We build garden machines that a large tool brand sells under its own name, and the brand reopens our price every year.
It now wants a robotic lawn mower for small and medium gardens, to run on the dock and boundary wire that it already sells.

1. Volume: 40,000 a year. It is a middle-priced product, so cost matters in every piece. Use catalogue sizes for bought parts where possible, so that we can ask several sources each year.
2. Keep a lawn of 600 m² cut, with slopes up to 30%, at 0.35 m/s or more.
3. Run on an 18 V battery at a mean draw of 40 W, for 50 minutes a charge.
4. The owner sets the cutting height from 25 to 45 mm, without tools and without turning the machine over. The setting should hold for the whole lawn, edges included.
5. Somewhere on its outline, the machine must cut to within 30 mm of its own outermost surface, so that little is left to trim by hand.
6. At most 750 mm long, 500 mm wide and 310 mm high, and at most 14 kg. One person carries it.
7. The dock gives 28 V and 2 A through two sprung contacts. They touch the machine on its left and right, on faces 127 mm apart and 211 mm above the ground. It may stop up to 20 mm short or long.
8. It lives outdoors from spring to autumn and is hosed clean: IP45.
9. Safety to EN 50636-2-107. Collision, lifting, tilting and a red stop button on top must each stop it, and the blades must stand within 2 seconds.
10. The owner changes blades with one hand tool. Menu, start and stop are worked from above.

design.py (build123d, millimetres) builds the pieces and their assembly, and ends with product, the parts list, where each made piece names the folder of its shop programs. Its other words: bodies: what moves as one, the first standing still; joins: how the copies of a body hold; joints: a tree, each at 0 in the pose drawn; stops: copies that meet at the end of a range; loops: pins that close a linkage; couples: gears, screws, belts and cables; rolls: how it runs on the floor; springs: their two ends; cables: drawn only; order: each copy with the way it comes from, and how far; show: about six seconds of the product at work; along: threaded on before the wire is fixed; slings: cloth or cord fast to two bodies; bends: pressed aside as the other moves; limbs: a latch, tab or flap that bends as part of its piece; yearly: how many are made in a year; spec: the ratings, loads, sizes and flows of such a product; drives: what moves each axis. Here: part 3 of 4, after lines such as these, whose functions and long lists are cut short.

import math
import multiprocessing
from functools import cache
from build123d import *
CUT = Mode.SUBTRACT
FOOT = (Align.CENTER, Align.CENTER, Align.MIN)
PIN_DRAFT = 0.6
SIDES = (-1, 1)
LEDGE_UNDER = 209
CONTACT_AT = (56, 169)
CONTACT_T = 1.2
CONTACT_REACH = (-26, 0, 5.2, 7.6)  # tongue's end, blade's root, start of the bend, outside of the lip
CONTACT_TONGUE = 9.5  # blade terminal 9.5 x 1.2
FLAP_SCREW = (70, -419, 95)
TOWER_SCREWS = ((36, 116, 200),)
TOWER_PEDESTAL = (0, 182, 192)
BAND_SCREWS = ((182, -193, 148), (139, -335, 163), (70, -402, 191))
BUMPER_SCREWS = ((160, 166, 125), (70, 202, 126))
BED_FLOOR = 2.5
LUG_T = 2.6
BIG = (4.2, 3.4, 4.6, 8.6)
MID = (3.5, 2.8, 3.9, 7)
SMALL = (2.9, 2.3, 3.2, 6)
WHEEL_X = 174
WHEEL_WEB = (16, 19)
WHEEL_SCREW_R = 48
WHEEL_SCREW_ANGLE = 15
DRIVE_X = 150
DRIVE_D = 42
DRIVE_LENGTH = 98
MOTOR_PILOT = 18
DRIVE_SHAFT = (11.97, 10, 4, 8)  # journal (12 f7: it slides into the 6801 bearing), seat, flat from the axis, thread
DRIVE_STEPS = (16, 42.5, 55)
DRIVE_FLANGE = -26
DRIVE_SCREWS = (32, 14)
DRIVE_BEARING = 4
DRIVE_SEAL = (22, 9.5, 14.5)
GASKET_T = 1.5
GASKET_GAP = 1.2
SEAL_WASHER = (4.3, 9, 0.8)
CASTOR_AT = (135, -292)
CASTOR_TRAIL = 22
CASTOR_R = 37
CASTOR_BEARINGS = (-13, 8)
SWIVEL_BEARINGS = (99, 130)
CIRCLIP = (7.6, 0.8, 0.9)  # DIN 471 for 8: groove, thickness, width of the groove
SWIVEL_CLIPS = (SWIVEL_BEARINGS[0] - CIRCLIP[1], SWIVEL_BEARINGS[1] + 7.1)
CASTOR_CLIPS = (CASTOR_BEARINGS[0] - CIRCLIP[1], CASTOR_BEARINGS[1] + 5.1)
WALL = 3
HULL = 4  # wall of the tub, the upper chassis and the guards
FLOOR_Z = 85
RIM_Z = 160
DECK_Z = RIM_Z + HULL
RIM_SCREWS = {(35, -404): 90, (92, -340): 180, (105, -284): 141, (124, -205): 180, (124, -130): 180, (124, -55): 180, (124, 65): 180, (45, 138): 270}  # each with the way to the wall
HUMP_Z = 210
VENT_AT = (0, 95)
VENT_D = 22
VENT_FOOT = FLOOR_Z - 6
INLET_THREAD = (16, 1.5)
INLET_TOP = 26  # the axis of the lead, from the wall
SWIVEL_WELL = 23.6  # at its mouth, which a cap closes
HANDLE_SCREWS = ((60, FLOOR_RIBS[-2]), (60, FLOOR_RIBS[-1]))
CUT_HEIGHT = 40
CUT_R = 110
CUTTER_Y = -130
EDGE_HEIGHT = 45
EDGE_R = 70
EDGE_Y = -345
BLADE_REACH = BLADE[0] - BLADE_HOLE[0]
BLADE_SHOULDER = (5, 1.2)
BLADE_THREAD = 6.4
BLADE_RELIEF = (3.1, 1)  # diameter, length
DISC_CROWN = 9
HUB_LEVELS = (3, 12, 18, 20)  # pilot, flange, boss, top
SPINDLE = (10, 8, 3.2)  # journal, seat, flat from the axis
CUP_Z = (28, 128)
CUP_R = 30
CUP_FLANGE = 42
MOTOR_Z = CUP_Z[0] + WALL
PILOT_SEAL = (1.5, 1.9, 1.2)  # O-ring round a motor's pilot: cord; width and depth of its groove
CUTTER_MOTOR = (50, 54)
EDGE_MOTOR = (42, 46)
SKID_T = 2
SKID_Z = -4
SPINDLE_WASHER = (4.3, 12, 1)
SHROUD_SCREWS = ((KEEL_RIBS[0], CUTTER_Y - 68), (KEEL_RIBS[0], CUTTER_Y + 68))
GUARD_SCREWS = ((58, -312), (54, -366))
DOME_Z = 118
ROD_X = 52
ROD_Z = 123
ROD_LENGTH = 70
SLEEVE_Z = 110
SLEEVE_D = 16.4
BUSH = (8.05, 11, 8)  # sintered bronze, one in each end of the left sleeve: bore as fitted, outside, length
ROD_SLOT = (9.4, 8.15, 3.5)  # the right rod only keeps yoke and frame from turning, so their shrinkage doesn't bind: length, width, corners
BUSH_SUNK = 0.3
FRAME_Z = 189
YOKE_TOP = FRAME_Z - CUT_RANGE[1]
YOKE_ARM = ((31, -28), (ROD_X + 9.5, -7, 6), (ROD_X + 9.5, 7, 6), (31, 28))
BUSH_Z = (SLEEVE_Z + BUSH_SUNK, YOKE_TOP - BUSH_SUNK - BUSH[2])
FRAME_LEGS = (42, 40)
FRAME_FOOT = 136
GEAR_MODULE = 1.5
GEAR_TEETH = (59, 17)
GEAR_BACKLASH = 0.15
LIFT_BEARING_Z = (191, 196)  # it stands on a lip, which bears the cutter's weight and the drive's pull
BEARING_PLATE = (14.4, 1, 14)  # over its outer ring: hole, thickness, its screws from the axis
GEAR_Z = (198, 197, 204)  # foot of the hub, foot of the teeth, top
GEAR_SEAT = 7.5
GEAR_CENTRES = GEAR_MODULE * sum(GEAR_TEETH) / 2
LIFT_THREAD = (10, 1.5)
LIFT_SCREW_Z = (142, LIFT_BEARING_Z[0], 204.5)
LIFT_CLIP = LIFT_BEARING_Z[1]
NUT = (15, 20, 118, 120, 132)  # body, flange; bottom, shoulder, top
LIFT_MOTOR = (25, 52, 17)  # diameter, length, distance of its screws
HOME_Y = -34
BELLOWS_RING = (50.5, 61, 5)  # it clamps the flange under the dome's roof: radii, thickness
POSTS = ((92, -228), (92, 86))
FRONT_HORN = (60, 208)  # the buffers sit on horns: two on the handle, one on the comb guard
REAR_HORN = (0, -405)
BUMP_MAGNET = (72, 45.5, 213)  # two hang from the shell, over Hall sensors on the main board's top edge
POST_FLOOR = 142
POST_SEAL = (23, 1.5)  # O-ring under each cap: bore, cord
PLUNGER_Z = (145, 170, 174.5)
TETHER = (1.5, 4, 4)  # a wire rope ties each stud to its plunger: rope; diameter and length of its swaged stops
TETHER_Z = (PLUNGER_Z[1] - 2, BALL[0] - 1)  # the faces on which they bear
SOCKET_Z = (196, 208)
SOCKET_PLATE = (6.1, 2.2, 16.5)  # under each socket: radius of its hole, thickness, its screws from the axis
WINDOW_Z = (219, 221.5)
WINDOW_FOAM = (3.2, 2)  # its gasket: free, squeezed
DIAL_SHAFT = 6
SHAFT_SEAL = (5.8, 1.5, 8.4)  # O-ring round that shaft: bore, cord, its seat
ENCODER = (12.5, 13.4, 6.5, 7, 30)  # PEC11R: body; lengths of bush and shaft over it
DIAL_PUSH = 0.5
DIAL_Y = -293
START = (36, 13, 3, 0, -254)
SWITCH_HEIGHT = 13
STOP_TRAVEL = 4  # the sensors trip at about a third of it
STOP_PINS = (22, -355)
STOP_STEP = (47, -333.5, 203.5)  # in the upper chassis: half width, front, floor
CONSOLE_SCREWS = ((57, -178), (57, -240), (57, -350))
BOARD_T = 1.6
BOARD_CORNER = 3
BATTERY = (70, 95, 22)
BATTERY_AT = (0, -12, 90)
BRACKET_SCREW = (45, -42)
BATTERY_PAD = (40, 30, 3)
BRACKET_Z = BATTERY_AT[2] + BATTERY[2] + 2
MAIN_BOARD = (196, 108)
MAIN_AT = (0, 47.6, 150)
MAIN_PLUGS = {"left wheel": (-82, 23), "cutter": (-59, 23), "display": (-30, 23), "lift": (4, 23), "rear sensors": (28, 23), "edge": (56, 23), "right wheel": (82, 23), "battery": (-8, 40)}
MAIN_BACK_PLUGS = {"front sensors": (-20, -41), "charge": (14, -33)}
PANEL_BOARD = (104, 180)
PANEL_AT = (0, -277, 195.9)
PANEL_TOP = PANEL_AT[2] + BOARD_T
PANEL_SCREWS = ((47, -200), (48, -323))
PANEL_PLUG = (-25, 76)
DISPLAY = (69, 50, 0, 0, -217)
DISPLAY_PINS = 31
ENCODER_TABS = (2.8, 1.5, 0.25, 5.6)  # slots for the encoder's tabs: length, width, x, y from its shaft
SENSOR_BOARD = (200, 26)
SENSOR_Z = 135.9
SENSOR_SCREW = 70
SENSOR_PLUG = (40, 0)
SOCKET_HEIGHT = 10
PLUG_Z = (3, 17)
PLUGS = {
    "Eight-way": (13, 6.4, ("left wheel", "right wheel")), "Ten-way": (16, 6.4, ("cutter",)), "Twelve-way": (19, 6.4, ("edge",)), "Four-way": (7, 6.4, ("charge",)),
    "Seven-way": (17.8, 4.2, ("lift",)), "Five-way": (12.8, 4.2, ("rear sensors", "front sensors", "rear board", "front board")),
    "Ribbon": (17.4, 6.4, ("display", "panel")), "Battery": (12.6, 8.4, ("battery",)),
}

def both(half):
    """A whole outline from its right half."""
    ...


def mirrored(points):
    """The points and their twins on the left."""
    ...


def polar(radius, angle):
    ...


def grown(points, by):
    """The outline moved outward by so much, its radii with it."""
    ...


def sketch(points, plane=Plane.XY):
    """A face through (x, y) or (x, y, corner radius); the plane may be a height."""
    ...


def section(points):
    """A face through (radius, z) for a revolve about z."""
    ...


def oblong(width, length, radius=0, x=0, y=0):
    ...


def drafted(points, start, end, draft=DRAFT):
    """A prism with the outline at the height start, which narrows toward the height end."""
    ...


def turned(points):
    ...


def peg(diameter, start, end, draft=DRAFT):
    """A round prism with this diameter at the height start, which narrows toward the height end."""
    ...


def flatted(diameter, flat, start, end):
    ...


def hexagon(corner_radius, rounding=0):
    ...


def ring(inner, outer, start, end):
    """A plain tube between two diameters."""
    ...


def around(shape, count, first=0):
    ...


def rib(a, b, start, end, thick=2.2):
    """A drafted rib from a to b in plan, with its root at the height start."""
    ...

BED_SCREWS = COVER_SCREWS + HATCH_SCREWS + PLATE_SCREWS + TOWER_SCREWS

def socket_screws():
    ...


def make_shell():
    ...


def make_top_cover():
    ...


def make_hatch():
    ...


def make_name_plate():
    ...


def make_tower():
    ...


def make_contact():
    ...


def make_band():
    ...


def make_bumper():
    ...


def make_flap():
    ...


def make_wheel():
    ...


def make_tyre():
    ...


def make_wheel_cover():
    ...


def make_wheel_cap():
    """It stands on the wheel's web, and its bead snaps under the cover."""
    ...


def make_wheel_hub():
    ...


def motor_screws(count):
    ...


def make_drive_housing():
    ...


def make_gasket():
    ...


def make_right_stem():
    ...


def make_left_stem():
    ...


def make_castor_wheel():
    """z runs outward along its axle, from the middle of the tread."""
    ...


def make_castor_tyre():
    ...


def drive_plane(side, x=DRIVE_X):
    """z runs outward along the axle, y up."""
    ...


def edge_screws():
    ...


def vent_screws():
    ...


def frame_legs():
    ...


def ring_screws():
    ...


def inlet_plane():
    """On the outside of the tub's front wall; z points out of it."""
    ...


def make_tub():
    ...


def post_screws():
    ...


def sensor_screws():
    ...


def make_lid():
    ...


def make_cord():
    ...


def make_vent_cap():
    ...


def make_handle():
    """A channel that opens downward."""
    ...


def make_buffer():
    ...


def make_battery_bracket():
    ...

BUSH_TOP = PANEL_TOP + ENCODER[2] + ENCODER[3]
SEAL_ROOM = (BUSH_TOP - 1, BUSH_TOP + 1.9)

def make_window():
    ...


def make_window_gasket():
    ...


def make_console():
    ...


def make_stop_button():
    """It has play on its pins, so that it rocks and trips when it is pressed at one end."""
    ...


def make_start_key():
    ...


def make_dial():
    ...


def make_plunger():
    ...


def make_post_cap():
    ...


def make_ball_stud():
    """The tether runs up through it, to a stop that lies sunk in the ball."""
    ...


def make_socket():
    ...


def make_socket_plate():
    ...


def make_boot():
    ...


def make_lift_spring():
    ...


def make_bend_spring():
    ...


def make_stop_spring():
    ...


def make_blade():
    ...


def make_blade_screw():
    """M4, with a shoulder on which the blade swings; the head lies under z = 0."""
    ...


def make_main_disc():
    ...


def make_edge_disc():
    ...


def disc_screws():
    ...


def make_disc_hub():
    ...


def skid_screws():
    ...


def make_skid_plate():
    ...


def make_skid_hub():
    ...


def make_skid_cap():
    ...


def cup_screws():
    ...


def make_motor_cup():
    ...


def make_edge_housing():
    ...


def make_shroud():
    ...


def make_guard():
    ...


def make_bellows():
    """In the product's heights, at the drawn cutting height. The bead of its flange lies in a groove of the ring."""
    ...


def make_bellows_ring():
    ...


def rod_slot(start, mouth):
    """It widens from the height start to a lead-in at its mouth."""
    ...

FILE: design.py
@cache
def make_yoke():
    low = CUP_Z[1]
    top, (body, _, _, shoulder, crown) = low + WALL, NUT
    with BuildPart() as yoke:
        add([peg(2 * CUP_FLANGE, low, top), *around(drafted(YOKE_ARM, low, top + 2), 2)])
        add([Pos(side * ROD_X, 0) * peg(SLEEVE_D, low, end) for side in SIDES for end in (SLEEVE_Z, YOKE_TOP)] + [peg(body + 6, top, shoulder), Pos(0, HOME_Y) * peg(10, low + 1, crown + 1)])
        add([rib(polar(9, a), polar(CUP_R - 1.8, a), low + 1, low - 6) for a in range(0, 360, 60)])
        seat, lower, upper = BUSH[1] / 2 - 0.04, BUSH_Z[0] + BUSH[2], BUSH_Z[1]
        bore = turned(((0, SLEEVE_Z), (seat + 0.3, SLEEVE_Z), (seat, SLEEVE_Z + BUSH_SUNK), (seat, lower), (4.7, lower), (4.6, upper), (seat, upper), (seat, YOKE_TOP - BUSH_SUNK), (seat + 0.3, YOKE_TOP), (0, YOKE_TOP)))
        add([Pos(-ROD_X, 0) * bore, rod_slot(upper, SLEEVE_Z), rod_slot(upper, YOKE_TOP)], mode=CUT)
        add([peg(body - 0.1, top, shoulder, 0), Pos(0, HOME_Y) * peg(6.2, crown + 1, crown - 2, 0)], mode=CUT)
        add([Pos(*spot) * peg(MID[2], top, low, 0) for spot in cup_screws()], mode=CUT)
    return yoke.part


@cache
def make_lift_nut():
    body, flange, low, shoulder, top = NUT
    bore = LIFT_THREAD[0] / 2
    with BuildPart() as nut:
        revolve(section(((bore, low), (flange / 2, low), (flange / 2, shoulder), (body / 2, shoulder), (body / 2, top - 0.5), (body / 2 - 0.5, top), (bore, top))), Axis.Z)
    return nut.part


@cache
def make_lift_screw():
    low, shoulder, top = LIFT_SCREW_Z
    thread = LIFT_THREAD[0] / 2
    with BuildPart() as screw:
        revolve(section(((0, low), (thread - 1, low), (thread, low + 1), (thread, shoulder), (4, shoulder), (4, GEAR_Z[0]), (GEAR_SEAT / 2, GEAR_Z[0]), (GEAR_SEAT / 2, top - 0.5), (GEAR_SEAT / 2 - 0.5, top), (0, top))), Axis.Z)
        add(ring(CIRCLIP[0], 9, LIFT_CLIP, LIFT_CLIP + CIRCLIP[2]), mode=CUT)
    return screw.part


PLATE_HOLES = [(side * BEARING_PLATE[2], 0) for side in SIDES]
PLATE_OUTLINE = oblong(2 * BEARING_PLATE[2] + 9, 21, 6)


@cache
def make_bearing_plate():
    hole, thick, _ = BEARING_PLATE
    with BuildPart() as plate:
        extrude(sketch(PLATE_OUTLINE), thick)
        Hole(hole / 2)
        with Locations(*PLATE_HOLES):
            Hole(SMALL[2] / 2)
    return plate.part


@cache
def make_lift_frame():
    """The bearing goes in from above, down to a lip, and a plate keeps it there."""
    top, (lip, crown) = FRAME_Z + WALL, LIFT_BEARING_Z
    x, y = FRAME_LEGS
    motor, rod_top = GEAR_CENTRES, ROD_Z + ROD_LENGTH + 0.2
    plan = both(((x + 11, -y - 10, 10), (ROD_X + 11, 0, 12), (x + 11, y + 10, 10), (15, motor + 14, 10)))
    with BuildPart() as frame:
        add(drafted(plan, FRAME_Z, top))
        add([Pos(*spot) * peg(15.4, FRAME_Z + 1, FRAME_FOOT) for spot in frame_legs()])
        add([Pos(-ROD_X, 0) * peg(13, top - 1, rod_top + 2.3), drafted(grown(oblong(*ROD_SLOT, ROD_X), 2.4), top - 1, rod_top + 2.3), peg(22, top - 1, crown)])
        add([Pos(*spot) * peg(SMALL[3] + 1.2, top - 1, crown) for spot in PLATE_HOLES])
        add([Pos(*spot) * turned(((0, FRAME_FOOT), (BIG[2] / 2, FRAME_FOOT), (BIG[2] / 2, FRAME_FOOT + WALL), (4.4, FRAME_FOOT + WALL), (5.3, top), (0, top))) for spot in frame_legs()], mode=CUT)
        add([Pos(-ROD_X, 0) * turned(((0, FRAME_Z), (4.5, FRAME_Z), (4.05, FRAME_Z + 0.5), (4.05, rod_top), (0, rod_top))), rod_slot(rod_top, FRAME_Z)], mode=CUT)
        revolve(section(((0, FRAME_Z), (6.8, FRAME_Z), (6.8, lip), (7.97, lip), (7.97, crown - 0.5), (8.4, crown), (0, crown))), Axis.Z, mode=CUT)
        add([Pos(*spot) * peg(SMALL[1] + 0.1, crown, FRAME_Z, PIN_DRAFT) for spot in PLATE_HOLES], mode=CUT)
        add([Pos(*spot) * peg(8.6, top, FRAME_Z, 0) for spot in cup_screws()], mode=CUT)
        add([Pos(0, motor) * peg(7.2, top, FRAME_Z, 0), *(Pos(side * LIFT_MOTOR[2] / 2, motor) * peg(3.3, top, FRAME_Z, 0) for side in SIDES)], mode=CUT)
    return frame.part


def gear_outline(teeth, z):
    """Involute teeth of 20 degrees with backlash; a tooth lies on +x."""
    pitch = GEAR_MODULE * teeth / 2
    base, tip, root = pitch * math.cos(math.radians(20)), pitch + GEAR_MODULE, pitch - 1.25 * GEAR_MODULE

    def involute(radius):
        angle = math.acos(min(base / radius, 1))
        return math.tan(angle) - angle

    def flank(radius, way, k):
        half = (math.pi * GEAR_MODULE / 2 - GEAR_BACKLASH) / (2 * pitch) + involute(pitch) - involute(radius)
        return Vector(*polar(radius, 360 * k / teeth + way * math.degrees(half)), z)

    start, edges = max(base, root), []
    for k in range(teeth):
        for way in SIDES:
            edges.append(Edge.make_three_point_arc(*(flank(r, way, k) for r in (start, pitch, tip))))
            edges += [Edge.make_line(flank(root, way, k), flank(start, way, k))] if start > root else []
        edges += [Edge.make_line(flank(tip, -1, k), flank(tip, 1, k)), Edge.make_line(flank(root, 1, k), flank(root, -1, k + 1))]
    return Face(Wire(edges))


@cache
def make_height_gear():
    """It is cored from below, where the screws of the bearing's plate stand."""
    hub, low, top = GEAR_Z
    rim, web, bore = GEAR_MODULE * (GEAR_TEETH[0] / 2 - 3), top - 2.2, GEAR_SEAT / 2 - 0.04
    with BuildPart() as gear:
        extrude(gear_outline(GEAR_TEETH[0], low), top - low, dir=(0, 0, 1))
        revolve(section(((0, low), (rim, low), (rim - 0.2, web), (6.6, web), (6.4, hub), (0, hub))), Axis.Z, mode=CUT)
        add(around(rib((6, 0), (rim + 0.5, 0), web + 0.5, web - 1.6, 1.8), 6))
        revolve(section(((0, hub), (bore + 0.2, hub), (bore, hub + 0.3), (bore, top), (0, top))), Axis.Z, mode=CUT)
    return gear.part


@cache
def make_pinion():
    _, low, top = GEAR_Z
    with BuildPart() as pinion:
        extrude(gear_outline(GEAR_TEETH[1], low), top - low + 0.5, dir=(0, 0, 1))
        revolve(section(((4.6, low + 2), (8.2, low + 2), (8.4, top + 0.5), (4.4, top + 0.5))), Axis.Z, mode=CUT)
        add(flatted(3.92, 1.46, low, top + 0.5), mode=CUT)
    return pinion.part


# ---------------------------------------------------------------- Bare boards


def board(size, holes=(), slots=()):
    with BuildPart() as card:
        extrude(sketch(oblong(*size, BOARD_CORNER)), BOARD_T)
        if holes:
            with Locations(*holes):
                Hole(SMALL[2] / 2)
        for slot in slots:
            extrude(sketch(slot), BOARD_T, mode=CUT)
    return card.part


PANEL_HOLES = [(x, y - PANEL_AT[1]) for x, y in mirrored(PANEL_SCREWS)]
SENSOR_HOLES = [(side * SENSOR_SCREW, 0) for side in SIDES]


@cache
def make_main_board():
    return board(MAIN_BOARD)


@cache
def make_panel_board():
    width, length, x, y = ENCODER_TABS
    return board(PANEL_BOARD, PANEL_HOLES, [oblong(width, length, 0.7, x, DIAL_Y - PANEL_AT[1] + side * y) for side in SIDES])


@cache
def make_sensor_board():
    return board(SENSOR_BOARD, SENSOR_HOLES)


# ---------------------------------------------------------------- Bought parts


def screw(diameter, length, head, high, tip):
    """A round head on z = 0 and the shank under it, which ends in a cone so long."""
    with BuildPart() as part:
        revolve(section(((0, -length), (max(diameter / 2 - tip, 0.4), -length), (diameter / 2, tip - length), (diameter / 2, 0), (head / 2, 0), (head / 2, high * 0.45), (head * 0.3, high), (0, high))), Axis.Z)
        extrude(sketch(hexagon(diameter * 0.36), high), -high * 0.6, mode=CUT)
    return part.part


@cache
def tapping(diameter, length):
    return screw(diameter, length, 1.9 * diameter, 0.83 * diameter, 0.8 * diameter)


@cache
def button_screw(length):
    return screw(4, length, 7.6, 2.2, 0.48)


@cache
def pan_screw():
    return screw(3, 6, 5.6, 2.4, 0.36)


@cache
def tube(inner, outer, height):
    with BuildPart() as part:
        add(ring(inner, outer, 0, height))
    return part.part


@cache
def rod(diameter, height):
    with BuildPart() as part:
        Cylinder(diameter / 2, height, align=FOOT)
    return part.part


@cache
def insert():
    with BuildPart() as part:
        add(ring(4, 5, -6, 0))
    return part.part


@cache
def nut(thread, flats, height):
    with BuildPart() as part:
        extrude(sketch(hexagon(flats / math.sqrt(3))), height)
        Hole(thread / 2)
    return part.part


def bearing(size, outer):
    """The outer or the inner ring of a ball bearing: size is bore, parting, outside, width."""
    bore, parting, outside, width = size
    return tube(parting + 0.2, outside, width) if outer else tube(bore, parting, width)


BEARING_608, BEARING_688, BEARING_6801 = (8, 12.5, 22, 7), (8, 10.6, 16, 5), (12, 14.9, 21, 5)


def motor_case(diameter, length, shaft, screws, pilot=MOTOR_PILOT, thread=4):
    """The face lies on z = 0 and the case under it."""
    with BuildPart() as case:
        revolve(section(((0, -length), (diameter / 2 - 1.5, -length), (diameter / 2, 1.5 - length), (diameter / 2, -length * 0.45 - 1), (diameter / 2 - 0.6, -length * 0.45), (diameter / 2, -length * 0.45 + 1), (diameter / 2, 0), (pilot / 2, 0), (pilot / 2, 2), (shaft / 2 + 0.05, 2), (shaft / 2 + 0.05, -20), (0, -20))), Axis.Z)
        add([Pos(*spot) * peg(thread, 0, -8, 0) for spot in screws], mode=CUT)
    return case.part


def tapped(screws, thread=4, pitch=0.7):
    return [{"male": False, "d": thread, "pitch": pitch, "from": [*spot, 0], "to": [*spot, -8]} for spot in screws]


LIFT_MOTOR_SCREWS = [(side * LIFT_MOTOR[2] / 2, 0) for side in SIDES]


@cache
def wheel_motor():
    return motor_case(DRIVE_D, DRIVE_LENGTH, DRIVE_SHAFT[0], motor_screws(4))


@cache
def wheel_motor_shaft():
    journal, seat, flat, thread = DRIVE_SHAFT
    shoulder, end, tip = DRIVE_STEPS
    with BuildPart() as shaft:
        add([peg(journal, -19.9, shoulder, 0), flatted(seat, flat, shoulder, end), peg(thread, end, tip, 0)])
    return shaft.part


def spindle(end):
    """A cutting motor's shaft, tapped M4; end: the height at which it ends, counted from the blades."""
    journal, seat, flat = SPINDLE
    shoulder, tip = MOTOR_Z - HUB_LEVELS[-1], MOTOR_Z - end
    with BuildPart() as shaft:
        add([peg(journal, -19.9, shoulder, 0), flatted(seat, flat, shoulder, tip)])
        add(peg(4, tip, tip - 12, 0), mode=CUT)
    return shaft.part


SPINDLE_ENDS = (SKID_Z + 0.3, HUB_LEVELS[0] + 0.3)


def spindle_thread(end):
    return [{"male": False, "d": 4, "pitch": 0.7, "from": [0, 0, MOTOR_Z - end], "to": [0, 0, MOTOR_Z - end - 12]}]


def flipped_screws():
    return [(x, -y) for x, y in motor_screws(3)]


def lift_motor_shaft():
    with BuildPart() as shaft:
        add([peg(4, -19.9, 6, 0), flatted(4, 1.5, 6, GEAR_Z[2] - FRAME_Z + 0.5)])
    return shaft.part


def battery():
    width, length, high = BATTERY
    with BuildPart() as pack:
        Box(width, length, high, align=FOOT)
        fillet(pack.edges().filter_by(Axis.X), 8)
        with Locations(*((0, (k - 1.5) * 18.6, high) for k in range(4))):
            Cylinder(1.5, width, rotation=(0, 90, 0), mode=CUT)
    return pack.part


@cache
def socket(kind):
    """An upright header with a key and a catch."""
    width, depth, _ = PLUGS[kind]
    with BuildPart() as part:
        Box(width + 2.2, depth + 2.2, SOCKET_HEIGHT, align=FOOT)
        with Locations((0, 0, PLUG_Z[0])):
            Box(width, depth, SOCKET_HEIGHT, align=FOOT, mode=CUT)
            with Locations((0, depth / 2 + 0.8)):
                Box(3.6, 2, SOCKET_HEIGHT, align=FOOT, mode=CUT)
    return part.part


@cache
def plug(kind):
    width, depth, _ = PLUGS[kind]
    with BuildPart() as part:
        with Locations((0, 0, PLUG_Z[0])):
            Box(width + 0.06, depth + 0.06, PLUG_Z[1] - PLUG_Z[0], align=FOOT)
            with Locations((0, depth / 2 + 0.5, 1)):
                Box(3.4, 1.2, 11, align=FOOT)
    return part.part


@cache
def swivel_cap():
    """Its flange stands on z = 0; its two lips press into the hole."""
    wall, lip = SWIVEL_WELL / 2 - 0.6, SWIVEL_WELL / 2 + 0.45
    with BuildPart() as part:
        revolve(section(((0, 0), (wall - 1.5, 0), (wall - 1.5, -8), (wall, -8), (lip, -6), (wall, -5.5), (wall, -4.5), (lip, -2.5), (wall, -2), (wall, 0), (lip + 2, 0), (lip + 1.5, 1.5), (0, 2))), Axis.Z)
    return part.part


def encoder():
    width, length, high, *_ = ENCODER
    with BuildPart() as part:
        with Locations((0, 0, PANEL_TOP)):
            Box(width, length, high, align=FOOT)
        add(peg(7, PANEL_TOP + high, BUSH_TOP, 0))
        add(peg(6.06, BUSH_TOP, PANEL_TOP + 5 - DIAL_PUSH, 0), mode=CUT)
    return part.part


def encoder_shaft():
    top = PANEL_TOP + ENCODER[2] + ENCODER[4]
    with BuildPart() as shaft:
        add(peg(DIAL_SHAFT, PANEL_TOP + 5, top, 0))
        add(drafted(oblong(1, 8), top, top - 7, 0), mode=CUT)
    return shaft.part


@cache
def o_ring(bore, cord):
    with BuildPart() as part:
        Torus((bore + cord) / 2, cord / 2)
    return part.part


def start_switch():
    with BuildPart() as part:
        with Locations((0, 0, PANEL_TOP)):
            Box(6, 6, 3.6, align=FOOT)
            Cylinder(1.75, SWITCH_HEIGHT, align=FOOT)
    return part.part


def display():
    with BuildPart() as part:
        extrude(sketch(oblong(*DISPLAY), PANEL_TOP + 2.5), 4)
        for side in SIDES:
            extrude(sketch(oblong(2.5, 22, 0, side * DISPLAY_PINS, DISPLAY[4]), PANEL_TOP), 2.5)
    return part.part


def panel_plug():
    """M12 plug to IEC 61076-2-101; its flange stands on z = 0, with a groove for the O-ring."""
    thread = INLET_THREAD[0] / 2
    with BuildPart() as part:
        extrude(sketch(hexagon(22 / math.sqrt(3))), 4)
        revolve(section(((0, -8), (thread, -8), (thread, 4), (6, 4), (6, 14), (0, 14))), Axis.Z)
        add(ring(2 * thread, 2 * thread + 3.8, 0, 1.2), mode=CUT)
    return part.part


def cable_socket():
    """Angled M12 socket, moulded on the lead, which leaves along +x."""
    with BuildPart() as part:
        revolve(section(((6, 6), (7.4, 6), (7.4, 18), (6.5, 18), (6.5, INLET_TOP + 6, 3), (0, INLET_TOP + 6), (0, 14.6), (6, 14.6))), Axis.Z)
        add(Plane.YZ.shift_origin((0, 0, INLET_TOP)) * peg(10, 0, 26, 3))
    return part.part


def lead_clip():
    """A P-clip under the head of a screw, which points to +z; the lead runs along x."""
    with BuildPart() as part:
        extrude(sketch(oblong(9, 15, 0, 0, -3.5)), -1.2)
        add(Plane.YZ.shift_origin((0, -11, -3.5)) * ring(4.6, 7, -4.5, 4.5))
        add(peg(MID[2], 0, -1.2, 0), mode=CUT)
    return part.part


@cache
def circlip():
    groove, thick, _ = CIRCLIP
    with BuildPart() as part:
        with BuildSketch():
            with Locations((-0.3, 0)):
                Circle(groove / 2 + 1.2)
            with Locations((5.4, -1.7), (5.4, 1.7)):
                Circle(1.3)
                Circle(0.6, mode=CUT)
            Circle(groove / 2, mode=CUT)
            Rectangle(10, 0.9, align=(Align.MIN, Align.CENTER), mode=CUT)
        extrude(amount=thick)
    return part.part


def battery_pad():
    with BuildPart() as part:
        Box(*BATTERY_PAD, align=FOOT)
    return part.part


def home_sensor():
    with BuildPart() as part:
        Box(18, 8, 4, align=FOOT)
    return part.part


def receptacle():
    with BuildPart() as part:
        Box(18, CONTACT_TONGUE + 3, 4)
        with Locations((5, 0)):
            Box(12, CONTACT_TONGUE, CONTACT_T - 0.08, mode=CUT)
    return part.part


# ---------------------------------------------------------------- Places

DOWN = Rot(180, 0, 0)
CUTTER = Pos(0, CUTTER_Y, CUT_HEIGHT)
EDGE = Pos(0, EDGE_Y, EDGE_HEIGHT)
LIFT = Pos(0, CUTTER_Y)
INLET = inlet_plane().location
HORNS = [*mirrored([FRONT_HORN]), REAR_HORN]

PINION = Pos(0, CUTTER_Y + GEAR_CENTRES)
DRIVES = [drive_plane(side).location for side in SIDES]
WHEELS = [drive_plane(side, WHEEL_X).location for side in SIDES]
SWIVELS = [Pos(side * CASTOR_AT[0], CASTOR_AT[1]) for side in SIDES]
CASTORS = [Plane((side * CASTOR_AT[0], CASTOR_AT[1] - CASTOR_TRAIL, CASTOR_R), (0, side, 0), (side, 0, 0)).location for side in SIDES]
POST_PLACES = [Pos(*spot) for spot in mirrored(POSTS)]
PIVOTS = [place * Rot(0, 0, 120 * k) * Pos(radius - BLADE_REACH, 0) for place, radius in ((CUTTER, CUT_R), (EDGE, EDGE_R)) for k in range(3)]
CONTACTS = [Pos(side * CONTACT_AT[0], CONTACT_AT[1], LEDGE_UNDER) * Rot(0, 0, 90 - 90 * side) for side in SIDES]
MAIN = Plane(MAIN_AT, (1, 0, 0), (0, -1, 0)).location
SENSORS = [Pos(0, y, SENSOR_Z) for _, y in POSTS]
PORTS = {name: MAIN * Pos(*spot, BOARD_T) for name, spot in MAIN_PLUGS.items()} | {name: MAIN * Pos(*spot) * DOWN for name, spot in MAIN_BACK_PLUGS.items()}
PORTS |= {"panel": Pos(PANEL_AT) * Pos(*PANEL_PLUG) * DOWN, "rear board": SENSORS[0] * Pos(*SENSOR_PLUG) * DOWN, "front board": SENSORS[1] * Pos(*SENSOR_PLUG) * DOWN}
SEATS = {kind: [PORTS[name] for name in names] for kind, (_, _, names) in PLUGS.items()}
WASHER_Z = DRIVE_X + DRIVE_STEPS[1] + 0.5 - WHEEL_X
TIE_HEIGHT = 3.6
SPINDLE_FACES = ((CUTTER, SKID_Z - SPINDLE_WASHER[2]), (EDGE, HUB_LEVELS[0] - SPINDLE_WASHER[2]))
SHELL_SCREWS = [Vector(x, y, z - BED_FLOOR) for x, y, z in mirrored((*BED_SCREWS, TOWER_PEDESTAL))]
LEAD_CLIP = Vector(TOWER_SCREWS[0]) - (0, 0, BED_FLOOR)


def meanwhile(make):
    """Starts a slow piece on another core, where the system allows it, and gives a function that waits for the piece."""
    if "fork" not in multiprocessing.get_all_start_methods() or multiprocessing.current_process().daemon:
        return make
    ours, theirs = multiprocessing.Pipe()
    multiprocessing.get_context("fork").Process(target=lambda: theirs.send(make()), daemon=True).start()
    theirs.close()
    return cache(ours.recv)


# The screws of the motors, discs, spindles and blades have thread-locking compound; cable ties are drawn without their heads
if __name__ == "__main__":
    make_shell, make_band, make_wheel_cover, make_guard = map(meanwhile, (make_shell, make_band, make_wheel_cover, make_guard))
    assembly = Compound(children=[
        Location() * make_tub(),  # Tub-1
        Location() * make_lid(),  # Upper chassis-1
        Location() * make_cord(),  # Sealing cord-1
        *[Pos(*spot, DECK_Z) * tapping(BIG[0], 16) for spot in mirrored(RIM_SCREWS)],  # Rim screw
        Pos(*VENT_AT, FLOOR_Z - 0.4) * rod(VENT_D - 0.6, 0.4),  # Vent membrane-1
        Pos(*VENT_AT) * make_vent_cap(),  # Vent cap-1
        *[Pos(*spot, VENT_FOOT - 2) * DOWN * tapping(SMALL[0], 9.5) for spot in vent_screws()],  # Vent screw
        INLET * panel_plug(),  # Panel plug-1
        INLET * Pos(0, 0, 0.6) * o_ring(INLET_THREAD[0], 1.5),  # Panel plug seal-1
        INLET * Pos(0, 0, -HULL - 3) * nut(INLET_THREAD[0], 19, 3),  # Panel plug nut-1
        INLET * cable_socket(),  # Cable socket-1
        Location() * make_handle(),  # Handle-1
        *[Pos(*spot, FLOOR_Z - HULL) * DOWN * tapping(BIG[0], 16) for spot in mirrored(HANDLE_SCREWS)],  # Handle screw
        *[Pos(*spot) * make_buffer() for spot in HORNS],  # Buffer

        *[place * make_drive_housing() for place in DRIVES],  # Drive housing
        *[place * wheel_motor() for place in DRIVES],  # Wheel gearmotor
        *[place * wheel_motor_shaft() for place in DRIVES],  # Wheel gearmotor shaft
        *[place * Pos(*spot, WALL) * tube(*SEAL_WASHER) for place in DRIVES for spot in motor_screws(4)],  # Sealing washer
        *[place * Pos(*spot, WALL + SEAL_WASHER[2]) * button_screw(10) for place in DRIVES for spot in motor_screws(4)],  # Gearmotor screw
        *[place * Pos(0, 0, DRIVE_BEARING) * bearing(BEARING_6801, True) for place in DRIVES],  # Axle bearing
        *[place * Pos(0, 0, DRIVE_BEARING) * bearing(BEARING_6801, False) for place in DRIVES],  # Axle bearing inner ring
        *[place * Pos(0, 0, DRIVE_SEAL[1]) * tube(DRIVE_SHAFT[0], DRIVE_SEAL[0], 5) for place in DRIVES],  # Shaft seal
        *[place * Pos(0, 0, DRIVE_FLANGE - (GASKET_GAP + GASKET_T) / 2) * make_gasket() for place in DRIVES],  # Motor gasket
        *[place * Pos(a * DRIVE_SCREWS[0], b * DRIVE_SCREWS[1], DRIVE_FLANGE + WALL) * tapping(BIG[0], 13) for place in DRIVES for a in SIDES for b in SIDES],  # Housing screw
        *[place * make_wheel_hub() for place in WHEELS],  # Wheel hub
        *[place * make_wheel() for place in WHEELS],  # Wheel
        *[place * make_tyre() for place in WHEELS],  # Tread
        *[place * make_wheel_cover() for place in WHEELS],  # Wheel cover
        *[place * make_wheel_cap() for place in WHEELS],  # Wheel cap
        *[place * Pos(*polar(WHEEL_SCREW_R, WHEEL_SCREW_ANGLE + 120 * k), WHEEL_WEB[0]) * DOWN * tapping(SMALL[0], 9.5) for place in WHEELS for k in range(3)],  # Wheel cover screw
        *[place * Pos(0, 0, WASHER_Z) * tube(8.4, 16, 1.6) for place in WHEELS],  # Wheel washer
        *[place * Pos(0, 0, WASHER_Z + 1.6) * nut(8, 13, 9.2) for place in WHEELS],  # Wheel nut

        SWIVELS[0] * make_left_stem(),  # Left castor stem-1
        SWIVELS[1] * make_right_stem(),  # Right castor stem-1
        *[place * Pos(0, 0, z) * bearing(BEARING_608, True) for place in SWIVELS for z in SWIVEL_BEARINGS],  # Swivel bearing
        *[place * Pos(0, 0, z) * bearing(BEARING_608, False) for place in SWIVELS for z in SWIVEL_BEARINGS],  # Swivel bearing inner ring
        *[place * Pos(0, 0, z) * circlip() for place in SWIVELS for z in SWIVEL_CLIPS],  # Swivel circlip
        *[place * Pos(0, 0, RIM_Z) * swivel_cap() for place in SWIVELS],  # Swivel cap
        *[place * make_castor_wheel() for place in CASTORS],  # Castor wheel
        *[place * make_castor_tyre() for place in CASTORS],  # Castor tyre
        *[place * Pos(0, 0, z) * bearing(BEARING_688, True) for place in CASTORS for z in CASTOR_BEARINGS],  # Castor bearing
        *[place * Pos(0, 0, z) * bearing(BEARING_688, False) for place in CASTORS for z in CASTOR_BEARINGS],  # Castor bearing inner ring
        *[place * Pos(0, 0, z) * circlip() for place in CASTORS for z in CASTOR_CLIPS],  # Castor circlip

        CUTTER * make_motor_cup(),  # Motor cup-1
        CUTTER * Pos(0, 0, MOTOR_Z) * DOWN * motor_case(*CUTTER_MOTOR, SPINDLE[0], flipped_screws()),  # Cutting motor-1
        CUTTER * Pos(0, 0, MOTOR_Z) * DOWN * spindle(SPINDLE_ENDS[0]),  # Cutting motor shaft-1
        EDGE * make_edge_housing(),  # Edge motor housing-1
        EDGE * Pos(0, 0, MOTOR_Z) * DOWN * motor_case(*EDGE_MOTOR, SPINDLE[0], flipped_screws()),  # Edge motor-1
        EDGE * Pos(0, 0, MOTOR_Z) * DOWN * spindle(SPINDLE_ENDS[1]),  # Edge motor shaft-1
        *[place * Pos(0, 0, MOTOR_Z - PILOT_SEAL[2] / 2) * o_ring(MOTOR_PILOT, PILOT_SEAL[0]) for place in (CUTTER, EDGE)],  # Motor seal
        Pos(0, EDGE_Y, FLOOR_Z - (GASKET_GAP + GASKET_T) / 2) * make_gasket(),  # Motor gasket-3
        *[Pos(*spot, FLOOR_Z - GASKET_GAP - WALL) * DOWN * tapping(BIG[0], 16) for spot in edge_screws()],  # Edge housing screw
        *[place * Pos(*spot, CUP_Z[0] - SEAL_WASHER[2]) * tube(*SEAL_WASHER) for place in (CUTTER, EDGE) for spot in motor_screws(3)],  # Sealing washer
        *[place * Pos(*spot, CUP_Z[0] - SEAL_WASHER[2]) * DOWN * button_screw(10) for place in (CUTTER, EDGE) for spot in motor_screws(3)],  # Motor screw
        *[place * make_disc_hub() for place in (CUTTER, EDGE)],  # Disc hub
        CUTTER * make_main_disc(),  # Main disc-1
        EDGE * make_edge_disc(),  # Edge disc-1
        *[place * Pos(*spot, DISC_CROWN) * DOWN * button_screw(8) for place in (CUTTER, EDGE) for spot in disc_screws()],  # Disc screw
        *[place * Pos(0, 0, BLADE_SHOULDER[1]) * DOWN * insert() for place in PIVOTS],  # Blade insert
        *[place * make_blade() for place in PIVOTS],  # Blade
        *[place * make_blade_screw() for place in PIVOTS],  # Blade screw
        *[place * Pos(0, 0, z) * tube(*SPINDLE_WASHER) for place, z in SPINDLE_FACES],  # Spindle washer
        *[place * Pos(0, 0, z) * DOWN * button_screw(10) for place, z in SPINDLE_FACES],  # Spindle screw
        CUTTER * Pos(0, 0, SKID_Z) * bearing(BEARING_608, True),  # Skid bearing-1
        CUTTER * Pos(0, 0, SKID_Z) * bearing(BEARING_608, False),  # Skid bearing inner ring-1
        CUTTER * make_skid_hub(),  # Skid hub-1
        CUTTER * Pos(0, 0, SKID_Z - SKID_T) * make_skid_plate(),  # Skid plate-1
        CUTTER * make_skid_cap(),  # Skid cap-1
        *[CUTTER * Pos(*spot, SKID_Z - SKID_T - 2.5) * DOWN * tapping(SMALL[0], 13) for spot in skid_screws()],  # Skid screw
        Location() * make_guard(),  # Comb guard-1
        LIFT * make_shroud(),  # Disc guard-1
        *[Pos(*spot, FLOOR_Z - HULL) * DOWN * tapping(BIG[0], 16) for spot in mirrored(GUARD_SCREWS + SHROUD_SCREWS)],  # Guard screw
        LIFT * make_bellows(),  # Bellows-1
        LIFT * make_bellows_ring(),  # Bellows ring-1
        *[LIFT * Pos(*spot, DOME_Z - BELLOWS_RING[2]) * DOWN * tapping(MID[0], 13) for spot in ring_screws()],  # Bellows screw
        CUTTER * Pos(0, 0, CUP_Z[0] + 3) * tube(2 * CUP_R + 1.9, 2 * CUP_R + 4.3, TIE_HEIGHT),  # Lower bellows tie-1

        CUTTER * make_yoke(),  # Lift yoke-1
        *[CUTTER * Pos(-ROD_X, 0, z) * tube(*BUSH) for z in BUSH_Z],  # Guide bush
        CUTTER * make_lift_nut(),  # Lift nut-1
        CUTTER * Pos(0, HOME_Y, NUT[-1] - 2) * rod(6, 3),  # Home magnet-1
        *[CUTTER * Pos(*spot, CUP_Z[1] + WALL) * tapping(MID[0], 13) for spot in cup_screws()],  # Yoke screw
        *[LIFT * Pos(side * ROD_X, 0, ROD_Z) * rod(8, ROD_LENGTH) for side in SIDES],  # Guide rod
        LIFT * make_lift_frame(),  # Lift frame-1
        *[LIFT * Pos(*spot, FRAME_FOOT + WALL) * tapping(BIG[0], 16) for spot in frame_legs()],  # Frame screw
        LIFT * make_lift_screw(),  # Lift screw-1
        LIFT * Pos(0, 0, LIFT_SCREW_Z[1]) * bearing(BEARING_688, True),  # Lift bearing-1
        LIFT * Pos(0, 0, LIFT_SCREW_Z[1]) * bearing(BEARING_688, False),  # Lift bearing inner ring-1
        LIFT * Pos(0, 0, LIFT_CLIP) * circlip(),  # Lift circlip-1
        LIFT * Pos(0, 0, LIFT_BEARING_Z[1]) * make_bearing_plate(),  # Bearing plate-1
        *[LIFT * Pos(*spot, LIFT_BEARING_Z[1] + BEARING_PLATE[1]) * tapping(SMALL[0], 9.5) for spot in PLATE_HOLES],  # Bearing plate screw
        LIFT * Rot(0, 0, 90) * make_height_gear(),  # Height gear-1
        PINION * Rot(0, 0, 90) * make_pinion(),  # Pinion-1
        PINION * Pos(0, 0, FRAME_Z) * motor_case(*LIFT_MOTOR[:2], 4, LIFT_MOTOR_SCREWS, 7, 3),  # Lift gearmotor-1
        PINION * Pos(0, 0, FRAME_Z) * Rot(0, 0, 90) * lift_motor_shaft(),  # Lift gearmotor shaft-1
        *[PINION * Pos(*spot, FRAME_Z + WALL) * pan_screw() for spot in LIFT_MOTOR_SCREWS],  # Lift motor screw
        LIFT * Pos(0, HOME_Y, FRAME_Z + WALL) * home_sensor(),  # Home sensor-1

        Pos(BATTERY_AT) * battery(),  # Battery-1
        Location() * make_battery_bracket(),  # Battery bracket-1
        Pos(0, BRACKET_SCREW[1] + 8, BRACKET_Z - BATTERY_PAD[2]) * battery_pad(),  # Battery pad-1
        *[Pos(*spot, BRACKET_Z + WALL) * tapping(BIG[0], 16) for spot in mirrored([BRACKET_SCREW])],  # Bracket screw
        MAIN * make_main_board(),  # Main board-1
        Pos(PANEL_AT) * make_panel_board(),  # Display board-1
        *[place * make_sensor_board() for place in SENSORS],  # Sensor board
        *[Pos(*spot, PANEL_AT[2]) * DOWN * tapping(SMALL[0], 9.5) for spot in mirrored(PANEL_SCREWS)],  # Board screw
        *[Pos(*spot, SENSOR_Z) * DOWN * tapping(SMALL[0], 9.5) for spot in sensor_screws()],  # Board screw
        *[place * socket("Eight-way") for place in SEATS["Eight-way"]],  # Eight-way socket
        *[place * plug("Eight-way") for place in SEATS["Eight-way"]],  # Eight-way plug
        *[place * socket("Ten-way") for place in SEATS["Ten-way"]],  # Ten-way socket
        *[place * plug("Ten-way") for place in SEATS["Ten-way"]],  # Ten-way plug
        *[place * socket("Twelve-way") for place in SEATS["Twelve-way"]],  # Twelve-way socket
        *[place * plug("Twelve-way") for place in SEATS["Twelve-way"]],  # Twelve-way plug
        *[place * socket("Four-way") for place in SEATS["Four-way"]],  # Four-way socket
        *[place * plug("Four-way") for place in SEATS["Four-way"]],  # Four-way plug
        *[place * socket("Battery") for place in SEATS["Battery"]],  # Battery socket
        *[place * plug("Battery") for place in SEATS["Battery"]],  # Battery plug
        *[place * socket("Seven-way") for place in SEATS["Seven-way"]],  # Seven-way socket
        *[place * plug("Seven-way") for place in SEATS["Seven-way"]],  # Seven-way plug
        *[place * socket("Five-way") for place in SEATS["Five-way"]],  # Five-way socket
        *[place * plug("Five-way") for place in SEATS["Five-way"]],  # Five-way plug
        *[place * socket("Ribbon") for place in SEATS["Ribbon"]],  # Ribbon socket
        *[place * plug("Ribbon") for place in SEATS["Ribbon"]],  # Ribbon plug

        Location() * display(),  # Display-1
        Pos(0, START[4]) * start_switch(),  # Start switch-1
        Pos(0, DIAL_Y) * encoder(),  # Encoder-1
        Pos(0, DIAL_Y) * encoder_shaft(),  # Encoder shaft-1
        Pos(0, DIAL_Y, (BUSH_TOP + SEAL_ROOM[1]) / 2) * o_ring(*SHAFT_SEAL[:2]),  # Encoder seal-1
        Pos(0, 0, WINDOW_Z[0] - sum(WINDOW_FOAM) / 2) * make_window_gasket(),  # Window gasket-1
        Location() * make_window(),  # Window-1
        Location() * make_start_key(),  # Start key-1
        Pos(0, DIAL_Y) * make_dial(),  # Dial-1
        Location() * make_console(),  # Console-1
        *[Pos(*spot, HUMP_Z + 2.5) * tapping(MID[0], 13) for spot in mirrored(CONSOLE_SCREWS)],  # Console screw
        Location() * make_stop_button(),  # Stop button-1
        Pos(0, STOP_PINS[1], STOP_STEP[2] + STOP_TRAVEL + 0.5) * rod(8, 3),  # Stop magnet-1
        *[Pos(*spot, STOP_STEP[2]) * make_stop_spring() for spot in mirrored([STOP_PINS])],  # Stop spring

        *[place * make_plunger() for place in POST_PLACES],  # Plunger
        *[place * Pos(0, 0, POST_FLOOR + 0.2) * rod(8, 3) for place in POST_PLACES],  # Post magnet
        *[place * Pos(0, 0, PLUNGER_Z[0]) * make_lift_spring() for place in POST_PLACES],  # Lift spring
        *[place * make_post_cap() for place in POST_PLACES],  # Post cap
        *[place * Pos(0, 0, DECK_Z + 0.4 * POST_SEAL[1]) * o_ring(*POST_SEAL) for place in POST_PLACES],  # Post seal
        *[Pos(*spot, DECK_Z + WALL) * tapping(MID[0], 13) for spot in post_screws()],  # Post screw
        *[place * Pos(0, 0, PLUNGER_Z[1]) * make_bend_spring() for place in POST_PLACES],  # Bending spring
        *[place * make_ball_stud() for place in POST_PLACES],  # Ball stud
        *[place * Pos(0, 0, z) * tube(*TETHER) for place in POST_PLACES for z in (TETHER_Z[0] - TETHER[2], TETHER_Z[1])],  # Tether stop
        *[place * make_boot() for place in POST_PLACES],  # Post boot
        *[place * make_socket() for place in POST_PLACES],  # Ball socket
        *[place * make_socket_plate() for place in POST_PLACES],  # Socket plate
        *[Pos(*spot, SOCKET_Z[0] - SOCKET_PLATE[1]) * DOWN * tapping(SMALL[0], 9.5) for spot in socket_screws()],  # Socket screw
        *[Pos(*spot) * rod(8, 3) for spot in mirrored([BUMP_MAGNET])],  # Bump magnet

        Location() * make_shell(),  # Body shell-1
        Location() * make_top_cover(),  # Top cover-1
        Location() * make_hatch(),  # Hatch-1
        Location() * make_name_plate(),  # Name plate-1
        Location() * make_tower(),  # Charging tower-1
        *[place * make_contact() for place in CONTACTS],  # Charging contact
        *[place * Pos(CONTACT_REACH[0] - 1, 0, -CONTACT_T / 2) * receptacle() for place in CONTACTS],  # Contact terminal
        Pos(LEAD_CLIP) * lead_clip(),  # Lead clip-1
        *[Pos(spot - (0, 0, 1.2 * (spot == LEAD_CLIP))) * DOWN * tapping(MID[0], 13) for spot in SHELL_SCREWS],  # Cover screw
        Location() * make_band(),  # Rear band-1
        Location() * make_bumper(),  # Front bumper-1
        *[Pos(x, y, z - LUG_T - 0.14) * DOWN * tapping(BIG[0], 16) for x, y, z in mirrored(BAND_SCREWS + BUMPER_SCREWS)],  # Bumper screw
        Location() * make_flap(),  # Rear flap-1
        *[Pos(x, y + WALL, z) * Rot(-90, 0, 0) * tapping(MID[0], 13) for x, y, z in mirrored([FLAP_SCREW])],  # Flap screw
    ])

# ---------------------------------------------------------------- Product


def copies(name, *numbers):
    """Names of copies: with one number, so many from the first on; with two, from the one to the other."""
    first, last = (1, *numbers)[-2:]
    return [f"{name}-{k}" for k in range(first, last + 1)]


def made(name, material, finish, **more):
    return {name: {"folder": name.lower().replace(" ", "_"), "material": material, "finish": finish, **more}}


def bought(what, *names, **more):
    return {name: {"bought": what, **more} for name in names}


def put(names, way, travel):
    return {"put": [names] if isinstance(names, str) else names, "from": way, "travel": travel}


def group(name, first, *steps):
    return {"group": name, "steps": [{"put": [first]}, *steps]}


def rings(name, k):
    return [f"{name}-{k}", f"{name} inner ring-{k}"]


def hinge(name, on, moves, place, axis, **more):
    return {"name": name, "type": "hinge", "on": on, "moves": moves, "at": list(place.position), "axis": axis, **more}


def slide(name, on, moves, at, axis, ends, **more):
    return {"name": name, "type": "slide", "on": on, "moves": moves, "at": at, "axis": axis, "range": ends, **more}


def port(name):
    """Where a cable leaves its plug, and the way out."""
    end = (PORTS[name] * Pos(0, 0, PLUG_Z[1])).position
    return end, (end - PORTS[name].position).normalized()


def leaving(name, aside=0):
    end, way = port(name)
    return ["chassis", list(end + Vector(aside, 0, 0)), list(way)]


def entering(name, aside=0, up=0):
    end, way = port(name)
    return ["chassis", list(end + Vector(aside, 0, up)), list(-way)]


def via(point, way, body="chassis"):
    return [body, list(point), list(Vector(way).normalized())]


def cable(diameter, colour, *through):
    return {"d": diameter, "finish": f"{colour} rubber", "through": list(through)}


def battery_lead(colour, aside, up):
    """From the pack to one pin of its plug; the white one is the thermistor's."""
    return cable(1.2 if colour == "white" else 2.2, colour, via((32 + up / 1.5, -2 + aside, BATTERY_AT[2] + BATTERY[2]), UP), via((9 + aside + up, -10 + aside - up, 150), (-0.4, 0, 1)),
                 via((MAIN_PLUGS["battery"][0] + aside, 2 - up, 184 + up), (-0.1, 0.8, 0.6)), entering("battery", aside, up))


def mowing(turns):
    """The discs after so many turns of the main one; the skid plate stays still on the grass."""
    return {"main disc": -360 * turns, "skid plate": 360 * turns, "edge disc": -480 * turns}


UP, UNDER, AHEAD, RIGHT = [0, 0, 1], [0, 0, -1], [0, 1, 0], [1, 0, 0]
INLET_OUT, INLET_IN = (list(inlet_plane().z_dir * way) for way in (1, -1))
GREY, GLOSS, BLACK, STEEL = "#626364 plastic", "#666a70 plastic", "#2c2d2e plastic", "stainless steel"
HANDS = (("left", -1, 1), ("right", 1, 2))
PLUG_RATINGS = {
    "Eight-way": "8 ways, 3 mm pitch, 5 A", "Ten-way": "10 ways, 3 mm pitch, 5 A", "Twelve-way": "12 ways, 3 mm pitch, 5 A", "Four-way": "4 ways, 3 mm pitch, 8 A",
    "Battery": "6 ways, 4.2 mm pitch, 9 A a pin", "Seven-way": "7 ways, 2.5 mm pitch, 3 A", "Five-way": "5 ways, 2.5 mm pitch, 3 A",
}

pieces = {
    **made("Body shell", "ASA", GREY), **made("Top cover", "ASA", GLOSS), **made("Hatch", "ASA", GLOSS), **made("Name plate", "ASA", GLOSS),
    **made("Charging tower", "ASA", "#555657 plastic"), **made("Charging contact", "brass C260", "brass", set=True),
    **made("Rear band", "ASA", "#5a5b5c plastic"), **made("Front bumper", "ASA", "#5a5b5c plastic"), **made("Rear flap", "PP", "#555657 plastic"),
    **made("Tub", "PP-GF30", BLACK), **made("Upper chassis", "PP-GF30", BLACK), **made("Handle", "PP-GF30", BLACK), **made("Buffer", "rubber EPDM", "black rubber"),
    **made("Vent cap", "PP", BLACK), **made("Battery bracket", "PP-GF30", BLACK),
    **made("Drive housing", "PA6-GF30", BLACK), **made("Motor gasket", "rubber EPDM", "black rubber"), **made("Wheel hub", "sintered stainless steel", STEEL),
    **made("Wheel", "PP-GF30", "#b9babb plastic"), **made("Tread", "TPE", "black rubber"), **made("Wheel cover", "ASA", GREY), **made("Wheel cap", "ASA", "#555657 plastic"),
    **made("Left castor stem", "stainless steel 304", STEEL), **made("Right castor stem", "stainless steel 304", STEEL),
    **made("Castor wheel", "PP-GF30", "#3c3d3e plastic"), **made("Castor tyre", "TPE", "#343536 plastic"),
    **made("Motor cup", "PP-GF30", BLACK), **made("Edge motor housing", "PP-GF30", BLACK), **made("Bellows", "rubber EPDM", "black rubber"), **made("Bellows ring", "PP-GF30", BLACK),
    **made("Disc hub", "sintered stainless steel", STEEL, threads=[{"male": False, "d": 4, "pitch": 0.7, "from": [*spot, HUB_LEVELS[1]], "to": [*spot, HUB_LEVELS[2]]} for spot in disc_screws()]),
    **made("Main disc", "PA6-GF30", BLACK), **made("Edge disc", "PA6-GF30", BLACK), **made("Blade", "stainless steel 420", STEEL),
    **made("Blade screw", "stainless steel 304", STEEL, threads=[{"male": True, "d": 4, "pitch": 0.7, "from": [0, 0, BLADE_SHOULDER[1] + BLADE_THREAD], "to": [0, 0, BLADE_SHOULDER[1] + BLADE_RELIEF[1]]}]),
    **made("Skid plate", "aluminium 5052-H32", "aluminium"), **made("Skid hub", "PA6-GF30", BLACK), **made("Skid cap", "PA6-GF30", BLACK),
    **made("Comb guard", "PP-GF30", "#3c3d3e plastic"), **made("Disc guard", "PP-GF30", "#3c3d3e plastic"),
    **made("Lift yoke", "PA6-GF30", "#e4e0d2 plastic"), **made("Lift frame", "PA6-GF30", "#e4e0d2 plastic"), **made("Height gear", "acetal (POM)", BLACK), **made("Pinion", "PA6", "#e4e0d2 plastic"),
    **made("Bearing plate", "galvanised steel DX51D", "zinc steel"),
    **made("Lift nut", "brass C360", "brass", threads=[{"male": False, "d": LIFT_THREAD[0], "pitch": LIFT_THREAD[1], "from": [0, 0, NUT[2]], "to": [0, 0, NUT[-1]]}]),
    **made("Lift screw", "stainless steel 304", STEEL, threads=[{"male": True, "d": LIFT_THREAD[0], "pitch": LIFT_THREAD[1], "from": [0, 0, LIFT_SCREW_Z[0]], "to": [0, 0, LIFT_SCREW_Z[1]]}]),
    **made("Main board", "FR4", "green"), **made("Display board", "FR4", "green"), **made("Sensor board", "FR4", "green"),
    **made("Window", "PC", "#3a3b3d plastic"), **made("Window gasket", "foam", "black rubber"), **made("Start key", "TPE", "black rubber"), **made("Dial", "PC-ABS", BLACK), **made("Console", "PP-GF30", "#505152 plastic"),
    **made("Stop button", "ASA", "#e0403f plastic"), **made("Stop spring", "stainless steel 304", STEEL),
    **made("Plunger", "PA6", "white plastic"), **made("Post cap", "PA6-GF30", BLACK), **made("Ball stud", "PA6", "white plastic"),
    **made("Lift spring", "stainless steel 304", STEEL), **made("Bending spring", "stainless steel 304", STEEL),
    **made("Post boot", "rubber EPDM", "black rubber"), **made("Ball socket", "rubber EPDM", "black rubber"), **made("Socket plate", "PP-GF30", BLACK),

    **bought("TAPPING 4.2x16", "Rim screw", "Edge housing screw", "Guard screw", "Frame screw", "Bracket screw", "Bumper screw", "Handle screw", finish=STEEL),
    **bought("TAPPING 4.2x13", "Housing screw", finish=STEEL),
    **bought("TAPPING 3.5x13", "Yoke screw", "Console screw", "Post screw", "Cover screw", "Flap screw", "Bellows screw", finish=STEEL),
    **bought("TAPPING 2.9x13", "Skid screw", finish=STEEL), **bought("TAPPING 2.9x9.5", "Board screw", "Wheel cover screw", "Vent screw", "Socket screw", "Bearing plate screw", finish=STEEL),
    **bought("ISO7380 M4x10", "Gearmotor screw", "Motor screw", "Spindle screw", finish=STEEL), **bought("ISO7380 M4x8", "Disc screw", finish=STEEL),
    **bought("ISO7045 M3x6", "Lift motor screw"), **bought("NYLON M4", "Sealing washer"), **bought("ISO7089 M8", "Wheel washer", finish=STEEL),
    **bought("ISO7040 M8", "Wheel nut", finish=STEEL), **bought("INSERT M4x6", "Blade insert"), **bought("ISO2338 8x70", "Guide rod"),
    **bought("ORING 16x1.5", "Panel plug seal"), **bought("ORING 5.8x1.5", "Encoder seal"), **bought("ORING 18x1.5", "Motor seal"), **bought("ORING 23x1.5", "Post seal"),
    **bought("MAGNET 6x3", "Home magnet"), **bought("MAGNET 8x3", "Stop magnet", "Post magnet", "Bump magnet"),
    **bought("BEARING 6801", "Axle bearing", "Axle bearing inner ring"),
    **bought("BEARING 608 2RS", "Swivel bearing", "Swivel bearing inner ring", "Skid bearing", "Skid bearing inner ring", material="bearing steel 100Cr6", finish="steel"),
    **bought("BEARING 688 2RS", "Castor bearing", "Castor bearing inner ring", "Lift bearing", "Lift bearing inner ring", material="bearing steel 100Cr6", finish="steel"),
    **bought("circlip DIN 471 for an 8 mm shaft", "Swivel circlip", "Castor circlip", "Lift circlip", material="stainless spring steel 301", finish=STEEL, grams=0.2, flexible=True),
    **bought("oiled sintered bush ISO 2795, 8 x 11 x 8", "Guide bush", material="sintered bronze", finish="bronze", grams=2.4),
    **bought("swaged stop sleeve for 1.5 mm wire rope", "Tether stop", material="stainless steel 304", finish=STEEL, grams=0.3),
    **bought("blanking plug with sealing lips, for a 23.6 mm hole", "Swivel cap", material="rubber EPDM", finish="black rubber", grams=2.5),
    **bought("large washer ISO 7093 for M4", "Spindle washer", material="stainless steel 304", finish=STEEL, grams=0.8),
    **bought("panel plug, A-coded M12, 4 poles, 4 A, IP67, with flying leads", "Panel plug", finish="zinc", grams=16, threads=[{"male": True, "d": INLET_THREAD[0], "pitch": INLET_THREAD[1], "from": [0, 0, -8], "to": [0, 0, 0]}, {"male": True, "d": 12, "pitch": 1, "from": [0, 0, 14], "to": [0, 0, 5]}]),
    **bought("flat lock nut for the panel plug", "Panel plug nut", material="brass C360", finish="zinc", grams=3, threads=[{"male": False, "d": INLET_THREAD[0], "pitch": INLET_THREAD[1], "from": [0, 0, 0], "to": [0, 0, 3]}]),
    **bought("angled cable socket, A-coded M12, 4 A, IP67, moulded on a two-core lead", "Cable socket", finish="black plastic", grams=14, threads=[{"male": False, "d": 12, "pitch": 1, "from": [0, 0, 6], "to": [0, 0, 14.6]}]),
    **bought("P-clip for a 4.5 mm cable", "Lead clip", material="PA6", finish="black plastic", grams=0.4),
    **bought("self-adhesive foam pad 40 x 30 x 3", "Battery pad", material="foam", finish="black rubber", grams=0.5),
    **bought("radial shaft seal 12 x 22 x 5", "Shaft seal", material="rubber NBR", finish="black rubber", grams=3),
    **bought("closed-cell EPDM sponge cord 4 mm, joined to a ring", "Sealing cord", material="foam", finish="grey rubber", grams=10),
    **bought("vent membrane, porous PTFE on a PP fleece, for heat welding", "Vent membrane", material="PTFE", finish="white plastic", grams=0.2),
    **bought("cable tie 3.6 mm", "Lower bellows tie", material="PA6", finish="black plastic", grams=1),
    **bought(WHEEL_MOTOR := "brushless motor 42 mm, 18 V 20 W, with planetary gear 150:1 and Hall sensors", "Wheel gearmotor", finish="zinc steel", grams=690, threads=tapped(motor_screws(4))),
    **bought(WHEEL_MOTOR, "Wheel gearmotor shaft", finish=STEEL, grams=60, threads=[{"male": True, "d": DRIVE_SHAFT[3], "pitch": 1.25, "from": [0, 0, DRIVE_STEPS[2]], "to": [0, 0, DRIVE_STEPS[1]]}]),
    **bought(CUTTING_MOTOR := "brushless motor 50 mm, 18 V 40 W, sealed shaft, with Hall sensors", "Cutting motor", finish="zinc steel", grams=480, threads=tapped(flipped_screws())),
    **bought(CUTTING_MOTOR, "Cutting motor shaft", finish=STEEL, grams=28, threads=spindle_thread(SPINDLE_ENDS[0])),
    **bought(SMALL_MOTOR := "brushless motor 42 mm, 18 V 20 W, sealed shaft, with Hall sensors", "Edge motor", finish="zinc steel", grams=295, threads=tapped(flipped_screws())),
    **bought(SMALL_MOTOR, "Edge motor shaft", finish=STEEL, grams=25, threads=spindle_thread(SPINDLE_ENDS[1])),
    **bought(HEIGHT_MOTOR := "DC motor 25 mm, 18 V 3 W, with spur gear for 280 rpm and Hall encoder", "Lift gearmotor", finish="zinc steel", grams=90, threads=tapped(LIFT_MOTOR_SCREWS, 3, 0.5)),
    **bought(HEIGHT_MOTOR, "Lift gearmotor shaft", finish=STEEL, grams=5),
    **bought("Li-ion battery pack 18 V 2.5 Ah, five 18650 cells of 20 A, with protection board and thermistor", "Battery", finish="#2f5fa8 plastic", grams=350),
    **bought("Hall sensor 3.3 V, potted, with leads", "Home sensor", finish="black plastic", grams=2),
    **bought("TFT display module 2.8 inch, 320 x 240, 3.3 V 0.3 W", "Display", finish="black plastic", grams=28),
    **bought("tactile switch 6 x 6 x 13", "Start switch", finish="black plastic", grams=0.5),
    **bought("rotary encoder PEC11R with detents, push switch and knurled split shaft", "Encoder", "Encoder shaft", finish="zinc", grams=4),
    **{f"{kind} {part}": {"bought": f"{sold_as}, {rating}", "finish": finish, "grams": 2} for kind, rating in PLUG_RATINGS.items() for part, sold_as, finish in (("socket", "board socket", "#e8e2c8 plastic"), ("plug", "latched plug", "white plastic"))},
    **bought("box header socket, 10 ways, 2.54 mm pitch", "Ribbon socket", finish="black plastic", grams=2), **bought("ribbon cable plug, 10 ways", "Ribbon plug", finish="grey plastic", grams=2),
    **bought("insulated blade terminal 9.5 x 1.2", "Contact terminal", finish="#2f5fa8 plastic", grams=2),
}

bodies = {
    "chassis": ["Tub-1"],
    **{f"{hand} wheel": [f"{name}-{k}" for name in ("Wheel", "Tread", "Wheel cover", "Wheel cap", "Wheel hub", "Wheel washer", "Wheel nut", "Wheel gearmotor shaft", "Axle bearing inner ring")] + copies("Wheel cover screw", 3 * k - 2, 3 * k) for hand, _, k in HANDS},
    **{f"{hand} stem": [f"{hand.title()} castor stem-1", *(copy for name in ("Swivel bearing inner ring", "Swivel circlip", "Castor bearing inner ring", "Castor circlip") for copy in copies(name, 2 * k - 1, 2 * k))] for hand, _, k in HANDS},
    **{f"{hand} castor": [f"Castor wheel-{k}", f"Castor tyre-{k}", *copies("Castor bearing", 2 * k - 1, 2 * k)] for hand, _, k in HANDS},
    "carriage": ["Motor cup-1", "Motor seal-1", "Cutting motor-1", "Lift yoke-1", "Lift nut-1", "Home magnet-1", "Lower bellows tie-1", *copies("Guide bush", 2), *copies("Yoke screw", 4), *copies("Motor screw", 3), *copies("Sealing washer", 9, 11)],
    "main disc": ["Main disc-1", "Disc hub-1", "Cutting motor shaft-1", "Spindle washer-1", "Spindle screw-1", "Skid bearing inner ring-1", *copies("Disc screw", 3), *copies("Blade insert", 3), *copies("Blade screw", 3)],
    "edge disc": ["Edge disc-1", "Disc hub-2", "Edge motor shaft-1", "Spindle washer-2", "Spindle screw-2", *copies("Disc screw", 4, 6), *copies("Blade insert", 4, 6), *copies("Blade screw", 4, 6)],
    "skid": ["Skid plate-1", "Skid hub-1", "Skid cap-1", "Skid bearing-1", *copies("Skid screw", 3)],
    **{f"blade {k}": [f"Blade-{k}"] for k in range(1, 7)},
    "lift screw": ["Lift screw-1", "Height gear-1", "Lift bearing inner ring-1", "Lift circlip-1"],
    "pinion": ["Pinion-1", "Lift gearmotor shaft-1"],
    "plungers": [*copies("Plunger", 4), *copies("Post magnet", 4), *copies("Bending spring", 4), *copies("Tether stop", 8)[::2]],
    "body": ["Body shell-1", "Top cover-1", "Hatch-1", "Name plate-1", "Charging tower-1", "Rear band-1", "Front bumper-1", "Rear flap-1", "Lead clip-1", *copies("Charging contact", 2), *copies("Contact terminal", 2), *copies("Cover screw", 15), *copies("Bumper screw", 10), *copies("Flap screw", 2), *copies("Ball socket", 4), *copies("Socket plate", 4), *copies("Socket screw", 8), *copies("Bump magnet", 2)],
    **{f"stud {k}": [f"Ball stud-{k}", f"Tether stop-{2 * k}"] for k in range(1, 5)},
    "stop button": ["Stop button-1", "Stop magnet-1"],
    "dial": ["Dial-1", "Encoder shaft-1"],
}

SOCKET_BOARDS = {"rear board": "Sensor board-1", "front board": "Sensor board-2", "panel": "Display board-1"}
